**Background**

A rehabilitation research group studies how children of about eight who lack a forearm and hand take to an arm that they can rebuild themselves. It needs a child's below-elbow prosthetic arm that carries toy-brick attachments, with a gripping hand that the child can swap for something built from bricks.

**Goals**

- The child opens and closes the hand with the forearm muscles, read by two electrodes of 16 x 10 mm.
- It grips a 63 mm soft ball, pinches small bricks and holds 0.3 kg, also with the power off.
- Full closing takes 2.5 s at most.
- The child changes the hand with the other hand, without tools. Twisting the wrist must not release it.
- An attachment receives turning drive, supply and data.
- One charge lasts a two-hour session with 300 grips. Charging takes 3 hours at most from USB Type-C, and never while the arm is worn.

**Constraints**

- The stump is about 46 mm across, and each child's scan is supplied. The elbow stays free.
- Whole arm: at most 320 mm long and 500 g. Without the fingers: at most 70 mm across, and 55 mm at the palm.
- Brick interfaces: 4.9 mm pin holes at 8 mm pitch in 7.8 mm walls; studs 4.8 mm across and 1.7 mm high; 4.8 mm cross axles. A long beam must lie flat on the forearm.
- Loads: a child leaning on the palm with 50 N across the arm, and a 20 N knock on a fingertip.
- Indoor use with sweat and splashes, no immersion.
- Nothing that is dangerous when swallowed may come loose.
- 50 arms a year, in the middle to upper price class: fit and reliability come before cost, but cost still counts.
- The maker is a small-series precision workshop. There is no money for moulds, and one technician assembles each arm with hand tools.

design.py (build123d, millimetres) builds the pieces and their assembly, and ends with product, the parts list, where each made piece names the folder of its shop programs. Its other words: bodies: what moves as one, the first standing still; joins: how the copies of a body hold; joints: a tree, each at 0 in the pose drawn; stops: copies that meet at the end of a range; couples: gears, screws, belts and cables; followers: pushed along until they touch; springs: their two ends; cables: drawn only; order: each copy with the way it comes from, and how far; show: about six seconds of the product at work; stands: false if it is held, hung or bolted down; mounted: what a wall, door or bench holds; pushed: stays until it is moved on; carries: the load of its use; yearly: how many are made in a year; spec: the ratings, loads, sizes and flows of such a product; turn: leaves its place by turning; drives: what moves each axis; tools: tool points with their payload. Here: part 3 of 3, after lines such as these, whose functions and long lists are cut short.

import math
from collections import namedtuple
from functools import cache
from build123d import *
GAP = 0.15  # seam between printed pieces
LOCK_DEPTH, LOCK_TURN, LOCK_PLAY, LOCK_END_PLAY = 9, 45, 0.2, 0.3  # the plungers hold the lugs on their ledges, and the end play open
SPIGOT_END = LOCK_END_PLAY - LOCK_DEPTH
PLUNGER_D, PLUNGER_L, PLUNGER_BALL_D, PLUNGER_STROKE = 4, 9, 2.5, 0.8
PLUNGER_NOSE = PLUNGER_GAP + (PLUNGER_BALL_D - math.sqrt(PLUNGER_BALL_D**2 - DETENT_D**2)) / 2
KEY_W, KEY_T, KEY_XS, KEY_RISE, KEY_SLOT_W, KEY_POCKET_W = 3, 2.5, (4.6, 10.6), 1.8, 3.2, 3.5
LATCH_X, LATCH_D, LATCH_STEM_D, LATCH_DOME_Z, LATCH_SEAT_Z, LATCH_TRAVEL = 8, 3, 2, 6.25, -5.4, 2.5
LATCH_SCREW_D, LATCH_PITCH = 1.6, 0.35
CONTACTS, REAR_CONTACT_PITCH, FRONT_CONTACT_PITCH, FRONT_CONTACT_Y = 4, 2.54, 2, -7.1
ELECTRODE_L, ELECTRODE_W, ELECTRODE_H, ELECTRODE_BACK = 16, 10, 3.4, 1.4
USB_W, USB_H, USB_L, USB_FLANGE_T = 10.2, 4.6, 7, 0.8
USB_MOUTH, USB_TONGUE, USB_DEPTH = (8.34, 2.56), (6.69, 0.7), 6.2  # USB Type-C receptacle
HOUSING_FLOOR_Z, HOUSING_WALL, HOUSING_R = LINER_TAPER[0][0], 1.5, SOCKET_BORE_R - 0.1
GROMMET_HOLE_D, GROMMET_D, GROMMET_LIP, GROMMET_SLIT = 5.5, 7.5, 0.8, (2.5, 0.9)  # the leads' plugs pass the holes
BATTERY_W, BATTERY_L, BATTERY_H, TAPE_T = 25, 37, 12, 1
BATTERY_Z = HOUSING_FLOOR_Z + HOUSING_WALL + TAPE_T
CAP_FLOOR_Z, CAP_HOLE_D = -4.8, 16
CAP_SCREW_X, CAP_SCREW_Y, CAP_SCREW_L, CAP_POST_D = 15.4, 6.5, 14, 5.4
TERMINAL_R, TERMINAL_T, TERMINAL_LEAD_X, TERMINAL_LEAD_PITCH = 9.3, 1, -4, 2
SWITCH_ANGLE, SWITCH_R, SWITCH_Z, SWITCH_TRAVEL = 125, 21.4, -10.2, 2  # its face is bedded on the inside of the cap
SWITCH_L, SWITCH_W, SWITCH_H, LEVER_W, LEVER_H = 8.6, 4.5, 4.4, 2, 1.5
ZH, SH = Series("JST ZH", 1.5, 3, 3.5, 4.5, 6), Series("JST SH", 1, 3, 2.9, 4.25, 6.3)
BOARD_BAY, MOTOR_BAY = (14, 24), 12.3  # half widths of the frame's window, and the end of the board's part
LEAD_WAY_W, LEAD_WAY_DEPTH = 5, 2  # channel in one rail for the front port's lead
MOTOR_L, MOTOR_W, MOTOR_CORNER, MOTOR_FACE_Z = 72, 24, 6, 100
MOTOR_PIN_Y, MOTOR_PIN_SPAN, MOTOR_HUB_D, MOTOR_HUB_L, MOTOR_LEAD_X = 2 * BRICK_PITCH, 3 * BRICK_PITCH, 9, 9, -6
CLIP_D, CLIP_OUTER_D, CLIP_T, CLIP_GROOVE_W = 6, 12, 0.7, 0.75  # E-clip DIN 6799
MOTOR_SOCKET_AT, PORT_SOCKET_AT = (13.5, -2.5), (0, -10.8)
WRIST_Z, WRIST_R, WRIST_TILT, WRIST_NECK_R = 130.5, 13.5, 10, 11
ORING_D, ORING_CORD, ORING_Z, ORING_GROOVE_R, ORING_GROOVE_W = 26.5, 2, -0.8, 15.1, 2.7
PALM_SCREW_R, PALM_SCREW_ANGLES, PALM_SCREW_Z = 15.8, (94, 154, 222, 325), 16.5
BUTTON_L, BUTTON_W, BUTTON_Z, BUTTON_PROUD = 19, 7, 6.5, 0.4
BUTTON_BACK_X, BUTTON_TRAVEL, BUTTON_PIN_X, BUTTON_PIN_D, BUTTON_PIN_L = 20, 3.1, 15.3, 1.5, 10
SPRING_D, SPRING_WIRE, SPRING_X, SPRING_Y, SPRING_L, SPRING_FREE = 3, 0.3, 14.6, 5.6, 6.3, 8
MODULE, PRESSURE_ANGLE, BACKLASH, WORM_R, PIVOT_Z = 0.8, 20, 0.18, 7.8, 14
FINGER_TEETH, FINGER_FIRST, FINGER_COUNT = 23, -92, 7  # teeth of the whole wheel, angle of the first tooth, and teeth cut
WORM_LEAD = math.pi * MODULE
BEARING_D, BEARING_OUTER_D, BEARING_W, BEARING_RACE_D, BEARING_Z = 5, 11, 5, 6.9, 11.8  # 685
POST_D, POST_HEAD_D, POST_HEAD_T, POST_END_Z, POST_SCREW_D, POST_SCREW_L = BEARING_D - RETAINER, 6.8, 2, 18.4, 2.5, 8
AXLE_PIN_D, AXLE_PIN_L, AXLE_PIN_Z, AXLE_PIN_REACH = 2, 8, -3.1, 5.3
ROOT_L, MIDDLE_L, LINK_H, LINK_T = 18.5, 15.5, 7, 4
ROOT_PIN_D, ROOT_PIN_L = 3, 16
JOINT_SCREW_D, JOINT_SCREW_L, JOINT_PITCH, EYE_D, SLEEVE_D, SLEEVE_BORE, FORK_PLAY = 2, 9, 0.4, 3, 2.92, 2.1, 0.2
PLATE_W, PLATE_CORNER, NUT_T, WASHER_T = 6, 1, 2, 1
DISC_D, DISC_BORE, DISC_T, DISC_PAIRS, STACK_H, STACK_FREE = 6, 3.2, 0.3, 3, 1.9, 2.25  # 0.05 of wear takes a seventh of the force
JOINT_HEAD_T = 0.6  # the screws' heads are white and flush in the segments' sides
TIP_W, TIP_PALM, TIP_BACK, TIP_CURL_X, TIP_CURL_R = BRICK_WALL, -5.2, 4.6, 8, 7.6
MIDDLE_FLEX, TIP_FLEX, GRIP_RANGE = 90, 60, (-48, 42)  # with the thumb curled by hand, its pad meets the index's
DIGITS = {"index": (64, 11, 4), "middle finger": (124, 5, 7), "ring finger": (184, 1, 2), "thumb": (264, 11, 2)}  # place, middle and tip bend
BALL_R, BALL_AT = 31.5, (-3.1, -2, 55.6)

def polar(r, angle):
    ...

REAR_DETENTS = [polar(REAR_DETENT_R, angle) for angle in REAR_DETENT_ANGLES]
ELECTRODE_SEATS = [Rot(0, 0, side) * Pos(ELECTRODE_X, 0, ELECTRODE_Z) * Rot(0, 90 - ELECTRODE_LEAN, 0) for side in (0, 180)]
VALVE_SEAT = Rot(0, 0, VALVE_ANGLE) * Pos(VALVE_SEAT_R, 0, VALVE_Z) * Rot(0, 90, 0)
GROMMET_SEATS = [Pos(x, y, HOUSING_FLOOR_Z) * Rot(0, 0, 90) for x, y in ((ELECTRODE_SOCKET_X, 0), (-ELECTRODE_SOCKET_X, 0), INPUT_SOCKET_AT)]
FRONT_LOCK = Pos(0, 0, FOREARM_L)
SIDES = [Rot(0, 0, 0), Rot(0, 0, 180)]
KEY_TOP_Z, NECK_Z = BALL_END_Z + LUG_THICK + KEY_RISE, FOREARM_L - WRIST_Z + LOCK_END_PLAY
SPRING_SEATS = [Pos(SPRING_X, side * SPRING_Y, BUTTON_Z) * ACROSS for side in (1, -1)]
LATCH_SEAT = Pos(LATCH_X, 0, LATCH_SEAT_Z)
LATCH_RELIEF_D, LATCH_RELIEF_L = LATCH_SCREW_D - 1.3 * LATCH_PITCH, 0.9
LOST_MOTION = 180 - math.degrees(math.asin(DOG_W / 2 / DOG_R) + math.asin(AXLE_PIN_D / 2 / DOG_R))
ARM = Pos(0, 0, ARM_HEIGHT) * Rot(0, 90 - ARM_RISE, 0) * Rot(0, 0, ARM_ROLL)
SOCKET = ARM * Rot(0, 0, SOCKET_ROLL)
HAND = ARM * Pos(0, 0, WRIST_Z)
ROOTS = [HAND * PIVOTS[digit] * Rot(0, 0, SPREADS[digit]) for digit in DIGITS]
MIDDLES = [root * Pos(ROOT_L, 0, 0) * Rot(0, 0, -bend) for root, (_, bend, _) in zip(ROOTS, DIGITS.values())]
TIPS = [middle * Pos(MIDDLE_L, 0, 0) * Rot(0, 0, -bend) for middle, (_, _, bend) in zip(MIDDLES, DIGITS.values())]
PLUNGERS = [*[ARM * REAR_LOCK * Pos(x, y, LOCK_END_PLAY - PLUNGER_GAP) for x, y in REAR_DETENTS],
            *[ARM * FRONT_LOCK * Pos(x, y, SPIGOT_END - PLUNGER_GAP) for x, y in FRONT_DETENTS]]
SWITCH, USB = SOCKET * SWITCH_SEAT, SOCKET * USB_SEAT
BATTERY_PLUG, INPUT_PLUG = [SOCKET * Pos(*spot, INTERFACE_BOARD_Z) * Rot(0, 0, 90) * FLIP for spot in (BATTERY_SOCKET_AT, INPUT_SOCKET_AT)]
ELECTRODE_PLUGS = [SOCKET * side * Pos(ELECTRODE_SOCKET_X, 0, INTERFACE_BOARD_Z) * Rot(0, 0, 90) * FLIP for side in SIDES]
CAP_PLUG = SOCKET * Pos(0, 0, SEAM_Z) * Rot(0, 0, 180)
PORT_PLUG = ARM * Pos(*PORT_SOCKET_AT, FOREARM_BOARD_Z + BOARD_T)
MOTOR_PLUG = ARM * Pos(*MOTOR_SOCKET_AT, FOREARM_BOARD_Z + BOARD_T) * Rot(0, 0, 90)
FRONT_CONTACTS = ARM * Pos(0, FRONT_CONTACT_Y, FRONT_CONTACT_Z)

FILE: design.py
# ---------------------------------------------------------------- product
def at(place, *point):
    return list((place * Pos(*point)).position)


def way(place, *direction):
    return list((place * Pos(*direction)).position - place.position)


def copies(name, count):
    return [f"{name}-{k + 1}" for k in range(count)]


def put(names, place, direction, travel):
    return {"put": [names] if isinstance(names, str) else names, "from": way(place, *direction), "travel": travel}


def made(name, material, finish, **more):
    return {name: {"folder": name.lower().replace(" ", "_"), "material": material, "finish": finish, **more}}


def thread(male, d, pitch, x, start, end):
    return [{"male": male, "d": d, "pitch": pitch, "from": [x, 0, start], "to": [x, 0, end]}]


def bought(what, material, finish, grams, **more):
    return {"bought": what, "material": material, "finish": finish, "grams": grams, **more}


def lead(body, d, colours, *points):
    """One cable for each core; a point is a place, a spot and a heading in it, and the step from core to core."""
    middle = (len(colours) - 1) / 2
    return [{"d": d, "finish": colour, "through": [[body, at(place, *(Vector(spot) + Vector(step) * (k - middle))), way(place, *heading)]
                                                   for place, spot, heading, step in points]} for k, colour in enumerate(colours)]


def hinge(name, on, moves, place, axis, **more):
    return {"name": name, "type": "hinge", "on": on, "moves": moves, "at": at(place, 0, 0, 0), "axis": way(place, *axis), **more}


def slide(name, on, moves, place, axis, span, **more):
    return {**hinge(name, on, moves, place, axis, range=span, **more), "type": "slide"}


UP, DOWN, OUT = (0, 0, 1), (0, 0, -1), (1, 0, 0)
WHITE, GREY, DARK = "#f4f4f2 paint", "#aaa8a3 paint", "#38383a anodised"
MOTOR = "brick robotics medium servo 9 V, 240 rpm, 0.08 N m, stall 0.12 N m, with gearbox, encoder and lead"
PLUNGER = "ball plunger M4 x 9, slot, steel, heavy spring, 12 to 18 N"
SLIDE_SWITCH = "sealed slide switch SPST, IP67, 8.6 x 4.4, 2 mm travel, lever 5, solder lugs"
VOLTS, PAYLOAD_KG = 7.4, 0.3
MOTOR_RATED, MOTOR_STALL, MOTOR_RPM = [at_9_volts * VOLTS / 9 for at_9_volts in (0.08, 0.12, 240)]
# A pinch loads the thumb and the index from the one worm: 4.3 N asks 0.36 N m, counted at the index's root.
# Greased (friction 0.1) the worm passes 32% and the dog 87%: 0.42 N m at the motor's rating and 0.63 at stall; at 2.9 degrees of lead it locks itself.
PINCH_N, PINCH_ARM = 4.3, ROOT_L + MIDDLE_L + TIP_CURL_X
PINCH_TORQUE = 2 * PINCH_N * PINCH_ARM
NUMBERED, DETENTS = list(enumerate(DIGITS, 1)), list(enumerate(PLUNGERS, 1))
OPEN, PINCH = -30 * FINGER_TEETH - LOST_MOTION, 36.4 * FINGER_TEETH + LOST_MOTION  # of the motor, from its rest in the grip on the ball
PINCH_CURL = 30  # of the thumb's middle joint
WORM_CENTRE, GRIP_CENTRE = HAND * Pos(0, 0, PIVOT_Z), HAND * Pos(*BALL_AT)


def clamp(k):
    return [f"{piece}-{k}" for piece in ("Joint nut", "Joint washer", "Joint sleeve", "Disc spring", "Joint screw")]


def joint_steps(segment, k, inner, outer):
    """Nut and washer go in by the fork's slot and then sideways into their pockets; the link slides between them."""
    nut, washer, *rest = clamp(k)
    plates = [{"put": [name], "path": [way(outer, 0, 0, aside), way(outer, -10, 0, 0)]} for name, aside in ((nut, NUT_T), (washer, -WASHER_T))]
    return [{"group": f"fork {k}", "steps": [{"put": [segment]}, *plates]}, put(f"@fork {k}", inner, OUT, 10), *[put(name, outer, UP, 12) for name in rest]]


def digit_steps(n):
    root, middle, tip = ROOTS[n - 1], MIDDLES[n - 1], TIPS[n - 1]
    return {"group": f"digit {n}", "steps": [
        {"put": [f"Root link-{n}"]}, put(f"Root segment-{n}", root, (0, 1, 0), 14), put(f"Root pin-{n}", root, UP, 18),
        *joint_steps(f"Middle segment-{n}", n, root, middle), put(f"Middle link-{n}", middle, OUT, 8),
        *joint_steps(f"Tip segment-{n}", n + len(DIGITS), middle, tip), put(f"Tip pad-{n}", tip, (*polar(1, -45), 0), 8)]}


def curl(middle, tip):
    return {f"{digit} {joint}": angle for digit in DIGITS for joint, angle in (("middle", middle), ("tip", tip))}


def plugged(name, n, place):
    return [put(f"{name} socket-{n}", place, UP, 8), put(f"{name} plug-{n}", place, UP, 8)]


def twisted(name, travel):
    return {**put(name, ARM, UP, travel), "turn": {"at": at(ARM, 0, 0, 0), "axis": way(ARM, *UP), "angle": -LOCK_TURN}}


interface_steps = [
    {"put": ["Outer socket-1"]}, put("Inner socket-1", ARM, UP, 80), put("Air valve-1", SOCKET * VALVE_SEAT, UP, 12),
    put("Battery housing-1", ARM, UP, 25), put(copies("Insert", 4), ARM, UP, 10),
    *[{"put": [f"Electrode-{k + 1}"], "path": [way(SOCKET * seat, 0, 0, -12), way(ARM, 0, 0, -50)]} for k, seat in enumerate(ELECTRODE_SEATS)],
    put("Charge socket-1", USB, DOWN, 75), put("Charge cap-1", USB, DOWN, 75),
    put(copies("Grommet", len(GROMMET_SEATS)), ARM, UP, 25), put("Battery tape-1", ARM, UP, 25), put("Battery-1", ARM, UP, 25),
    {"group": "interface board", "steps": [
        {"put": ["Interface board-1"]}, *plugged("Cap", 1, CAP_PLUG), *plugged("Battery", 1, BATTERY_PLUG), *plugged("Input", 1, INPUT_PLUG),
        *plugged("Electrode", 1, ELECTRODE_PLUGS[0]), *plugged("Electrode", 2, ELECTRODE_PLUGS[1])]},
    put("@interface board", ARM, UP, 15), put("Cap gasket-1", ARM, UP, 15),
    {"group": "cap", "steps": [
        {"put": ["Battery cap-1"]}, put("Light guide-1", SOCKET, OUT, 6),
        {"put": ["Switch body-1", "Switch lever-1"], "path": [way(SWITCH, 0, 6, 0), way(ARM, 0, 0, -10)]},
        {"group": "connector", "steps": [{"put": ["Connector base-1"]}, put("Terminal-1", ARM, UP, 5)]}, put("@connector", ARM, UP, 8)]},
    put("@cap", ARM, UP, 15), put(copies("Cap screw", 4), ARM, UP, 20)]

forearm_steps = [
    {"put": ["Frame-1"]},
    *[put([f"Plunger body-{n}", f"Plunger ball-{n}"], place, DOWN, 13) for n, place in DETENTS],
    put(copies("Brick pin", 2), ARM, OUT, 20), put("Front contacts-1", ARM, UP, 16),
    {"group": "forearm board", "steps": [{"put": ["Forearm board-1"]}, put("Rear contacts-1", ARM, DOWN, 8),
                                         put(["Motor socket-1", "Bus socket-1"], ARM, UP, 8)]},
    {"put": ["@forearm board"], "path": [way(ARM, 0, 0, 2.7), way(ARM, 45, 0, 0)]},
    put(copies("Board screw", 2), ARM, UP, 8), put(["Motor plug-1", "Bus plug-1"], ARM, UP, 8), put("Port bush-1", ARM, UP, 20),
    put(["Motor case-1", "Motor output-1"], ARM, OUT, 36), put("Output coupling-1", ARM, UP, 32), put("Coupling clip-1", ARM, OUT, 12),
    *[step for k, side in enumerate(SIDES) for step in (
        put(f"Pin platform-{k + 1}", ARM * side, OUT, 20), put(copies("Platform screw", 8)[4 * k:4 * k + 4], ARM * side, OUT, 16),
        put(f"Cover-{k + 1}", ARM * side, OUT, 25))]]

hand_steps = [
    {"put": ["Rear palm-1"]}, {"put": ["Wrist ring-1"], "in_place": "opened"},
    {"group": "wrist ball", "steps": [
        {"put": ["Half ball-1"]}, put("Latch key-1", ARM, DOWN, 8), put("Button spring-3", ARM, UP, 16), put("Latch pin-1", ARM, UP, 25)]},
    put("@wrist ball", ARM, UP, 35),
    put(copies("Button spring", 2), ARM, OUT, 12), put("Hold button-1", ARM, OUT, 12), put("Button pin-1", ARM, UP, 12),
    *[step for n, _ in NUMBERED for step in (digit_steps(n), put(f"@digit {n}", ARM, UP, 12))],
    {"group": "worm", "steps": [
        {"put": ["Worm-1"]}, put(["Bearing outer ring-1", "Bearing inner ring-1"], ARM, UP, 8), put("Worm post-1", ARM, DOWN, 22),
        {"group": "axle", "steps": [{"put": ["Hand axle-1"]}, put("Axle pin-1", ARM, OUT, 15)]}, put("@axle", ARM, DOWN, 8)]},
    {"put": ["@worm"], "path": [way(ARM, 0, 0, 5 * WORM_LEAD), way(ARM, 0, 0, 70)], "lead": WORM_LEAD, "at": at(HAND, 0, 0, 0)},
    put("Front palm-1", ARM, UP, 60), put(["Post screw-1", *copies("Palm screw", len(PALM_SCREW_ANGLES))], ARM, UP, 12)]

BATTERY_LEAD_Z, MOTOR_BACK_Z = BATTERY_Z + BATTERY_H / 3, MOTOR_FACE_Z - MOTOR_L
PLUG_WAY, PLUG_STEP, BUS_CORES = (0, 0, ZH.top), (ZH.pitch, 0, 0), ("red", "blue", "yellow", "black")
GROMMETS = [SOCKET * seat for seat in GROMMET_SEATS]

product = {
    "name": "Child's arm prosthesis with brick-pin platforms",
    "yearly": 50,
    "pieces": {
        **made("Outer socket", "PA12", WHITE), **made("Inner socket", "PA12", WHITE), **made("Battery housing", "PA12", "white plastic"),
        **made("Cap gasket", "foam", "dark grey"),
        **made("Battery cap", "PA12", WHITE), **made("Light guide", "resin", "#2bb3c0 plastic"), **made("Connector base", "stainless steel 303", "stainless steel"),
        **made("Terminal", "FR4", "green"), **made("Interface board", "FR4", "green"), **made("Forearm board", "FR4", "green"),
        **made("Frame", "PA12", GREY), **made("Cover", "PA12", WHITE), **made("Pin platform", "resin", "#9fadb8 plastic"),
        **made("Output coupling", "acetal (POM)", "black plastic"), **made("Half ball", "aluminium 6061-T6", DARK),
        **made("Rear palm", "PA12", WHITE), **made("Front palm", "PA12", WHITE), **made("Hold button", "PA12", "#58585a plastic"),
        **made("Button spring", "stainless steel 304", "stainless steel"), **made("Hand axle", "stainless steel 303", "stainless steel"),
        **made("Latch pin", "stainless steel 303", "black PTFE",
               threads=thread(True, LATCH_SCREW_D, LATCH_PITCH, 0, KEY_TOP_Z - KEY_T + GAP, KEY_TOP_Z - LATCH_RELIEF_L)),
        **made("Latch key", "stainless steel 304", "stainless steel", threads=thread(False, LATCH_SCREW_D, LATCH_PITCH, LATCH_X, KEY_T, 0)),
        **made("Worm", "case-hardening steel 16MnCr5", "nickel"),
        **made("Worm post", "stainless steel 303", "stainless steel", threads=thread(False, POST_SCREW_D, 0.45, 0, POST_END_Z, BEARING_Z - POST_HEAD_T)),
        **made("Root link", "stainless steel 420", "blackened steel"), **made("Middle link", "stainless steel 420", "blackened steel"),
        **made("Joint nut", "phosphor bronze", "bronze", threads=thread(False, JOINT_SCREW_D, JOINT_PITCH, 0, NUT_T, 0)),
        **made("Joint washer", "phosphor bronze", "bronze"), **made("Joint sleeve", "stainless steel 303", "stainless steel"),
        **made("Root segment", "PA12", WHITE), **made("Middle segment", "PA12", WHITE), **made("Tip segment", "PA12", WHITE),
        **made("Tip pad", "rubber EPDM", "#3a3c40 rubber"),
        "Electrode": bought("child's myoelectrode for suction sockets, with amplifier, 5 V, 90 to 450 Hz, potted in a silicone frame", "silicone", "grey rubber", 3),
        "Grommet": bought("split silicone grommet for a flat lead, 5.5 hole, 1.5 wall", "silicone", "black rubber", 0.1),
        "Air valve": bought("one-way air valve for limb sockets, 8 mm, released by hand", "ABS", "white plastic", 0.8),
        "Battery": bought("lithium polymer battery, 2 cells, 7.4 V 500 mAh, with protection board, balancer and thermistor", "cell in aluminium foil", "aluminium", 24),
        "Battery tape": bought("double-sided foam tape 1 mm", "foam", "dark grey", 0.1),
        "Switch body": bought(SLIDE_SWITCH, "zinc steel", "zinc steel", 0.37), "Switch lever": bought(SLIDE_SWITCH, "pom", "black plastic", 0.04),
        **{f"{name} {part}": bought(f"{series.name} {kind}, {ways} ways, 1 A", "PA6", "white plastic", 0.05 * ways)
           for name, series, ways in (("Battery", ZH, 3), ("Input", ZH, 2), ("Electrode", SH, 3), ("Cap", ZH, 6), ("Bus", ZH, 4), ("Motor", ZH, 6))
           for part, kind in (("socket", "board socket"), ("plug", "crimp plug"))},
        "Charge socket": bought("sealed USB Type-C panel socket, IPX7, power only, with its two 5k1 resistors and lead, 5 V 3 A", "PA6", "black plastic", 0.8),
        "Charge cap": bought("tethered silicone cap for a USB Type-C socket", "silicone", "white rubber", 0.2),
        "Rear contacts": bought("spring-pin connector, 4 ways at 2.54 mm, 5.5 high, stroke 1.4, gold, 2 A", "PA6", "black plastic", 0.5),
        "Front contacts": bought("spring-pin connector, 4 ways at 2 mm, 5.5 high, stroke 1.4, gold, 1 A", "PA6", "black plastic", 0.4),
        "Plunger body": bought(PLUNGER, "mild steel", "blackened steel", 0.67, threads=[{"male": True, "d": PLUNGER_D, "pitch": -0.7, "from": [0, 0, -PLUNGER_L], "to": [0, 0, 0]}]),
        "Plunger ball": bought(PLUNGER, "hardened steel", "hardened steel", 0.064),
        "Motor case": bought(MOTOR, "ABS", "light grey plastic", 35), "Motor output": bought(MOTOR, "acetal (POM)", "red plastic", 1),
        "Brick pin": bought("LEGO Technic friction pin, 16 mm", "ABS", "black plastic", 0.2),
        "Port bush": bought("wrapped composite bush 8 x 10 x 8", "steel", "tin", 1.7),
        "Foam ball": bought(f"foam ball {2 * BALL_R:g} mm", "foam", "#3a80bd plastic", 18, prop=True),
        "Insert": {"bought": "INSERT M2x4"}, "Cap screw": {"bought": f"ISO4762 M2x{CAP_SCREW_L}"}, "Post screw": {"bought": "ISO10642 M2.5x8"},
        "Board screw": {"bought": "TAPPING 2.2x6.5"}, "Platform screw": {"bought": "TAPPING 2.2x6.5"}, "Palm screw": {"bought": "TAPPING 2.2x9.5"},
        "Wrist ring": bought(f"O-ring {ORING_D} x {ORING_CORD}, NBR 90 Shore A", "rubber NBR", "black rubber", 0.35),
        "Bearing outer ring": {"bought": "BEARING 685"}, "Bearing inner ring": {"bought": "BEARING 685"}, "Coupling clip": {"bought": f"DIN6799 {CLIP_D}"},
        **{name: {"bought": f"ISO2338 {d}x{length}", "finish": "stainless steel"} for name, d, length in (
            ("Button pin", BUTTON_PIN_D, BUTTON_PIN_L), ("Axle pin", AXLE_PIN_D, AXLE_PIN_L), ("Root pin", ROOT_PIN_D, ROOT_PIN_L))},
        "Joint screw": bought(f"wafer-head screw M{JOINT_SCREW_D} x {JOINT_SCREW_L}, head {DISC_D} x {JOINT_HEAD_T}, stainless A2", "stainless steel 304", WHITE, 0.33,
                              threads=thread(True, JOINT_SCREW_D, JOINT_PITCH, 0, -JOINT_SCREW_L, 0)),
        "Disc spring": bought(f"stack of disc springs {DISC_D} x {DISC_BORE} x {DISC_T}, {DISC_PAIRS} nested pairs, {STACK_FREE} high when free, 238 N",
                              "stainless spring steel 301", "stainless steel", 0.29)},
    "bodies": {
        "interface": ["Outer socket-1"], "switch": ["Switch lever-1"], "charge cap": ["Charge cap-1"],
        "forearm": ["Frame-1", *copies("Plunger body", len(PLUNGERS)), "Forearm board-1", "Rear contacts-1", "Front contacts-1",
                    "Motor socket-1", "Motor plug-1", "Bus socket-1", "Bus plug-1", *copies("Board screw", 2), *copies("Brick pin", 2), "Motor case-1",
                    "Port bush-1", *copies("Pin platform", 2), *copies("Platform screw", 8), *copies("Cover", 2)],
        **{f"detent {n}": [f"Plunger ball-{n}"] for n, _ in DETENTS},
        "drive shaft": ["Motor output-1", "Output coupling-1", "Coupling clip-1", "Hand axle-1", "Axle pin-1"],
        "wrist ball": ["Half ball-1", "Button spring-3"], "latch": ["Latch pin-1", "Latch key-1"],
        "palm": ["Rear palm-1", "Front palm-1", "Wrist ring-1", "Button pin-1", *copies("Button spring", 2), "Worm post-1", "Bearing inner ring-1",
                 "Post screw-1", *copies("Palm screw", len(PALM_SCREW_ANGLES))],
        "button": ["Hold button-1"], "worm": ["Worm-1", "Bearing outer ring-1"],
        **{f"{digit} {part}": pieces for n, digit in NUMBERED for part, pieces in (
            ("first phalanx", [f"Root link-{n}", f"Root segment-{n}", f"Root pin-{n}"]), ("second phalanx", [f"Middle segment-{n}", f"Middle link-{n}", *clamp(n)]),
            ("third phalanx", [f"Tip segment-{n}", f"Tip pad-{n}", *clamp(n + len(DIGITS))]))},
        "ball": ["Foam ball-1"]},
    # The bush, both rings of the bearing and the pins of axle and roots are set with retaining compound; the latch's pin and the screws of the post
    # and the finger joints with threadlocker.
    # Valve, charging socket, switch, light guide, connector base and the heads of the cap's screws are bedded in silicone.
    "joins": [
        ["Inner socket-1", "Outer socket-1", "glue"], ["Battery housing-1", "Outer socket-1", "glue"],
        ["Air valve-1", "Inner socket-1", "glue"], ["Air valve-1", "Outer socket-1", "glue"],
        ["Charge socket-1", "Inner socket-1", "glue"],
        *[[name, "Inner socket-1", "snap"] for name in copies("Electrode", 2)], *[[name, "Battery housing-1", "press"] for name in copies("Insert", 4)],
        *[[name, "Battery housing-1", "snap"] for name in copies("Grommet", len(GROMMET_SEATS))],
        ["Battery tape-1", "Battery housing-1", "glue"], ["Battery-1", "Battery tape-1", "glue"], ["Terminal-1", "Connector base-1", "glue"],
        *[[name, "Battery cap-1", "glue"] for name in ("Light guide-1", "Switch body-1", "Connector base-1")],
        *[[name, "Interface board-1", "solder"] for name in ("Battery socket-1", "Input socket-1", "Electrode socket-1", "Electrode socket-2", "Cap socket-1")],
        *[[name, "Forearm board-1", "solder"] for name in ("Rear contacts-1", "Motor socket-1", "Bus socket-1")],
        *[[f"{name} plug-{n}", f"{name} socket-{n}", "press"]
          for name, n in (("Battery", 1), ("Input", 1), ("Electrode", 1), ("Electrode", 2), ("Cap", 1), ("Bus", 1), ("Motor", 1))],
        ["Front contacts-1", "Frame-1", "glue"], ["Port bush-1", "Frame-1", "glue"], ["Output coupling-1", "Motor output-1", "press"],
        *[[pin, holder, "press"] for pin in copies("Brick pin", 2) for holder in ("Frame-1", "Motor case-1")],
        *[[name, "Frame-1", "snap"] for name in copies("Cover", 2)],
        ["Axle pin-1", "Hand axle-1", "glue"], ["Bearing outer ring-1", "Worm-1", "glue"], ["Bearing inner ring-1", "Worm post-1", "glue"],
        *[join for n, _ in NUMBERED for join in (
            [f"Root segment-{n}", f"Root link-{n}", "glue"], [f"Root pin-{n}", f"Root link-{n}", "glue"],
            [f"Joint nut-{n}", f"Middle segment-{n}", "glue"], [f"Joint nut-{n + len(DIGITS)}", f"Tip segment-{n}", "glue"],
            [f"Middle link-{n}", f"Middle segment-{n}", "glue"], [f"Tip pad-{n}", f"Tip segment-{n}", "glue"])]],
    "joints": [
        slide("off switch", "interface", "switch", SWITCH * Pos(0, 0, SWITCH_H / 2), OUT, [0, SWITCH_TRAVEL], holds_by=["Switch lever-1", "Switch body-1"]),
        slide("charge cap", "interface", "charge cap", USB, DOWN, [0, 2 * USB_DEPTH], loose=True),
        hinge("rear lock", "interface", "forearm", ARM, UP, range=[-LOCK_TURN, 0], holds_by=["Plunger ball-1", "Connector base-1"]),
        hinge("front lock", "forearm", "wrist ball", ARM * FRONT_LOCK, UP, range=[-LOCK_TURN, 0], after={"hold button": BUTTON_TRAVEL},
              holds_by=["Latch key-1", "Frame-1"]),
        slide("latch", "wrist ball", "latch", HAND * LATCH_SEAT, DOWN, [0, LATCH_TRAVEL + 0.1]),
        *[slide(f"detent {n}", "forearm", f"detent {n}", place, DOWN, [PLUNGER_NOSE - PLUNGER_STROKE, PLUNGER_NOSE]) for n, place in DETENTS],
        {**hinge("wrist", "wrist ball", "palm", HAND, UP, holds_by=["Wrist ring-1", "Half ball-1"]), "type": "ball",
         "range": {"tilt": [-WRIST_TILT, WRIST_TILT], "lean": [-WRIST_TILT, WRIST_TILT], "turn": [-180, 180]}},
        slide("hold button", "palm", "button", HAND * Pos(BUTTON_BACK_X, 0, BUTTON_Z), (-1, 0, 0), [0, BUTTON_TRAVEL]),
        hinge("motor output", "forearm", "drive shaft", ARM * Pos(0, 0, MOTOR_FACE_Z), UP),
        hinge("worm", "palm", "worm", WORM_CENTRE, UP),
        # The motor's current ends each move: on the object, pad on pad, or with the roots on the rear shell's stops at the ends of their range.
        # The encoder gives the speed, and the way back to the middle of the dog's free turn.
        *[joint for n, digit in NUMBERED for joint in (
            hinge(f"{digit} root", "palm", f"{digit} first phalanx", ROOTS[n - 1], DOWN, range=list(GRIP_RANGE)),
            hinge(f"{digit} middle", f"{digit} first phalanx", f"{digit} second phalanx", MIDDLES[n - 1], DOWN,
                  range=[-DIGITS[digit][1], MIDDLE_FLEX - DIGITS[digit][1]], holds_by=[f"Joint washer-{n}", f"Root link-{n}"]),
            hinge(f"{digit} tip", f"{digit} second phalanx", f"{digit} third phalanx", TIPS[n - 1], DOWN,
                  range=[-DIGITS[digit][2], TIP_FLEX - DIGITS[digit][2]], holds_by=[f"Joint washer-{n + len(DIGITS)}", f"Middle link-{n}"]))],
        slide("ball", "palm", "ball", GRIP_CENTRE, UP, [0, 60], loose=True)],
    "stops": [
        {"joint": "rear lock", "at": 0, "between": ["Frame-1", "Connector base-1"]}, {"joint": "front lock", "at": 0, "between": ["Half ball-1", "Frame-1"]},
        *[{"joint": "hold button", "at": end, "between": ["Hold button-1", stop]} for end, stop in ((0, "Button pin-1"), (BUTTON_TRAVEL, "Rear palm-1"))],
        {"joint": "latch", "at": 0, "between": ["Latch key-1", "Half ball-1"]},
        *[{"joint": f"wrist.{axis}", "at": end, "between": ["Half ball-1", "Front palm-1"]} for axis in ("tilt", "lean") for end in (-WRIST_TILT, WRIST_TILT)],
        *[{"joint": f"{digit} root", "at": end, "between": [f"{piece}-{n}", "Rear palm-1"]} for n, digit in NUMBERED
          for end, piece in zip(GRIP_RANGE, ("Root segment", "Root link"))],
        *[{"joint": f"{digit} {joint}", "at": end - bend, "between": [f"{outer}-{n}", inner]} for n, digit in NUMBERED
          for joint, bend, flex, outer, inner in (("middle", DIGITS[digit][1], MIDDLE_FLEX, "Middle link", f"Root link-{n}"),
                                                   ("tip", DIGITS[digit][2], TIP_FLEX, "Tip segment", f"Middle link-{n}")) for end in (0, flex)]],
    "couples": [{"follows": f"{digit} root", "drive": "worm", "ratio": 1 / FINGER_TEETH, "between": [f"Root link-{n}", "Worm-1"]} for n, digit in NUMBERED],
    "followers": [{"joint": "worm", "between": ["Worm-1", "Axle pin-1"], "pushed": True}, {"joint": "latch", "between": ["Latch pin-1", "Hold button-1"], "toward": -1},
                  *[{"joint": f"detent {n}", "between": [f"Plunger ball-{n}", "Connector base-1" if n <= len(REAR_DETENTS) else "Half ball-1"], "toward": -1}
                    for n, _ in DETENTS]],
    "springs": [{"copy": f"Button spring-{k + 1}", "from": [fixed, at(HAND * seat, 0, 0, 0)], "to": [moving, at(HAND * seat, 0, 0, SPRING_L)]}
                for k, (seat, fixed, moving) in enumerate([*[(seat, "palm", "button") for seat in SPRING_SEATS], (LATCH_SEAT, "wrist ball", "latch")])],
    "drives": [{"joint": "motor output", "by": ["Motor case-1", "Motor output-1"], "rated": MOTOR_RATED, "peak": MOTOR_STALL, "speed": MOTOR_RPM * 6}],
    "tools": [{"on": "Front palm-1", "at": at(GRIP_CENTRE, 0, 0, 0), "payload_kg": PAYLOAD_KG}],
    "carries": [{"on": ["Tip pad-2"], "newtons": round(9.81 * PAYLOAD_KG)}],
    # Supply: the pack gives 7.4 V, 1 A at most, through a resettable fuse and the off switch's transistor; each board makes its own 5 V, 50 mA.
    # Charging: 5 V, 0.5 A from the USB socket by a two-wire lead to the charger, 8.4 V and 0.25 A, which reads the pack's thermistor by the three-wire lead.
    # It works with the switch off; while a plug is in, the processor keeps the rear lock dead.
    # Electrodes: 5 V and signal to two analogue inputs of the interface board, by the two three-wire leads.
    # Rear lock: 7.4 V, ground and two data lines, by four cores of the cap's lead, the terminal's rings and the rear contacts; the other two go to the off switch.
    # Motor (0.65 A stalled) and encoder (5 V): the forearm board's H-bridge with its current shunt, and two inputs, by the six-wire lead.
    # Front port: switched 7.4 V, ground and two data lines for built attachments, by the four-wire lead along the rail.
    # Each lock's supply stays off until a probe of 1 mA finds a module's 4k7 resistor on it; the front port's data lines are cut off until then.
    # The off switch cuts the whole supply; there is no brake, since the worm locks itself.
    # The front port's cores are threaded through the frame one by one, and then pushed into their plug.
    # The leads of the electrodes, the USB socket and the cap are 40 longer than drawn, to be plugged with the board lifted; the slack lies folded
    "cables": [
        *lead("interface", 1, ("red", "black", "yellow"), (SOCKET, (-6, BATTERY_L / 2, BATTERY_LEAD_Z), (0, 1, 0), UP), (SOCKET, (-2, 22.5, BATTERY_LEAD_Z), OUT, UP),
              (SOCKET, (*polar(23.5, 56), BATTERY_LEAD_Z), (*polar(1, -34), 0), UP), (BATTERY_PLUG, PLUG_WAY, DOWN, PLUG_STEP)),
        *[core for seat, hole, plug in zip(ELECTRODE_SEATS, (GROMMETS[0], GROMMETS[1] * Rot(0, 0, 180)), ELECTRODE_PLUGS) for core in lead(
            "interface", 0.8, ("red", "white", "black"), (SOCKET * seat, (-ELECTRODE_L / 2, 0, ELECTRODE_H + ELECTRODE_BACK / 2), (-1, 0, 0), (0, 0.8, 0)),
            *[(hole, (0, 0, z), UP, (0.8, 0, 0)) for z in (-GROMMET_LIP, HOUSING_WALL + GROMMET_LIP)], (plug, (0, 0, SH.top), DOWN, (SH.pitch, 0, 0)))],
        *lead("interface", 0.9, ("red", "black"), (USB, (-USB_W / 2, 0, USB_L - 1.5), (-1, 0, 0), (0, 0.9, 0)),
              *[(SOCKET * Rot(0, 0, angle), (r, 0, -36), (0, -1, 0), (0, 0, 0.9)) for angle, r in ((30, 23.5), (0, 23), (-23, 21.8))],
              *[(GROMMETS[2], (0, 0, z), UP, (0.9, 0, 0)) for z in (-GROMMET_LIP, HOUSING_WALL + GROMMET_LIP)], (INPUT_PLUG, PLUG_WAY, DOWN, (ZH.pitch, 0, 0))),
        *lead("interface", 0.9, BUS_CORES, (CAP_PLUG * Pos(-ZH.pitch, 0, 0), PLUG_WAY, UP, PLUG_STEP),
              (ARM, (TERMINAL_LEAD_X, 0, -SPIGOT_END - TERMINAL_T), UP, (0, TERMINAL_LEAD_PITCH, 0))),
        *lead("interface", 0.8, ("white", "black"), (CAP_PLUG * Pos(2 * ZH.pitch, 0, 0), PLUG_WAY, UP, PLUG_STEP),
              (SOCKET, (-3, 5, CAP_FLOOR_Z), DOWN, (-0.9, 0, 0)), (SWITCH, (0, SWITCH_W / 2 + 10, SWITCH_H * 0.7), (0, -1, 0), OUT),
              (SWITCH, (0, SWITCH_W / 2, SWITCH_H * 0.7), (0, -1, 0), (2, 0, 0))),
        *lead("forearm", 0.9, ("white", "black", "red", "green", "yellow", "blue"), (MOTOR_PLUG, PLUG_WAY, UP, PLUG_STEP),
              (ARM, (MOTOR_LEAD_X, MOTOR_SOCKET_AT[1], MOTOR_BACK_Z), UP, (0, 1, 0))),
        *lead("forearm", 0.9, BUS_CORES, (PORT_PLUG, PLUG_WAY, UP, PLUG_STEP),
              *[(ARM, (0, -MOTOR_BAY - LEAD_WAY_DEPTH / 2, z), UP, OUT) for z in (MOTOR_BACK_Z + 1, MOTOR_FACE_Z - 1)],
              (FRONT_CONTACTS, (0, 0, 0), UP, (FRONT_CONTACT_PITCH, 0, 0)))],
    "order": [*interface_steps, {"group": "forearm", "steps": forearm_steps}, twisted("@forearm", 15),
              {"group": "hand", "steps": hand_steps}, twisted("@hand", 22), put("Foam ball-1", ARM, UP, 60)],

    # The motor only opens and closes the fingers: curl, wrist, button and locks are moved by the other hand.
    "show": [
        {"move": {"motor output": OPEN}, "seconds": 0.7}, {"move": {"ball": 60}, "seconds": 0.3}, {"move": {"thumb middle": PINCH_CURL}, "seconds": 0.3},
        {"move": {"motor output": PINCH}, "seconds": 1.6}, {"move": {"motor output": OPEN}, "seconds": 1.6},
        {"move": curl(25, 25), "seconds": 0.4}, {"move": curl(0, 0), "seconds": 0.4},
        {"move": {"ball": 0}, "seconds": 0.3}, {"move": {"motor output": LOST_MOTION}, "seconds": 0.85}, {"move": {"motor output": 0}, "seconds": 0.15},
        {"move": {"wrist.turn": 90, "wrist.tilt": WRIST_TILT}, "seconds": 0.6},
        {"move": {"wrist.turn": -90, "wrist.tilt": 0, "wrist.lean": WRIST_TILT}, "seconds": 0.8}, {"move": {"wrist.turn": 0, "wrist.lean": 0}, "seconds": 0.4},
        {"move": {"hold button": BUTTON_TRAVEL}, "seconds": 0.2}, {"move": {"rear lock": -LOCK_TURN, "front lock": -LOCK_TURN}, "seconds": 0.4},
        {"move": {"rear lock": 0, "front lock": 0}, "seconds": 0.4}, {"move": {"hold button": 0}, "seconds": 0.2}],
    # It is worn, not bolted down: the stump holds the inner socket by suction
    "stands": False, "mounted": ["Inner socket-1"],
    "spec": {"grams": 420, "volts": VOLTS, "watts": 6,
             "loads": [{"on": "Rear palm-1", "newtons": 50, "way": way(ARM, *OUT)}, {"on": "Tip pad-2", "newtons": 20, "way": way(TIPS[1], 0, 1, 0)}],
             "work": [{"drive": "motor output", "by": "motor", "out": "index root", "travel": (360 - LOST_MOTION) / FINGER_TEETH, "newtons": PINCH_TORQUE, "rated": 1000 * MOTOR_RATED}]},
}
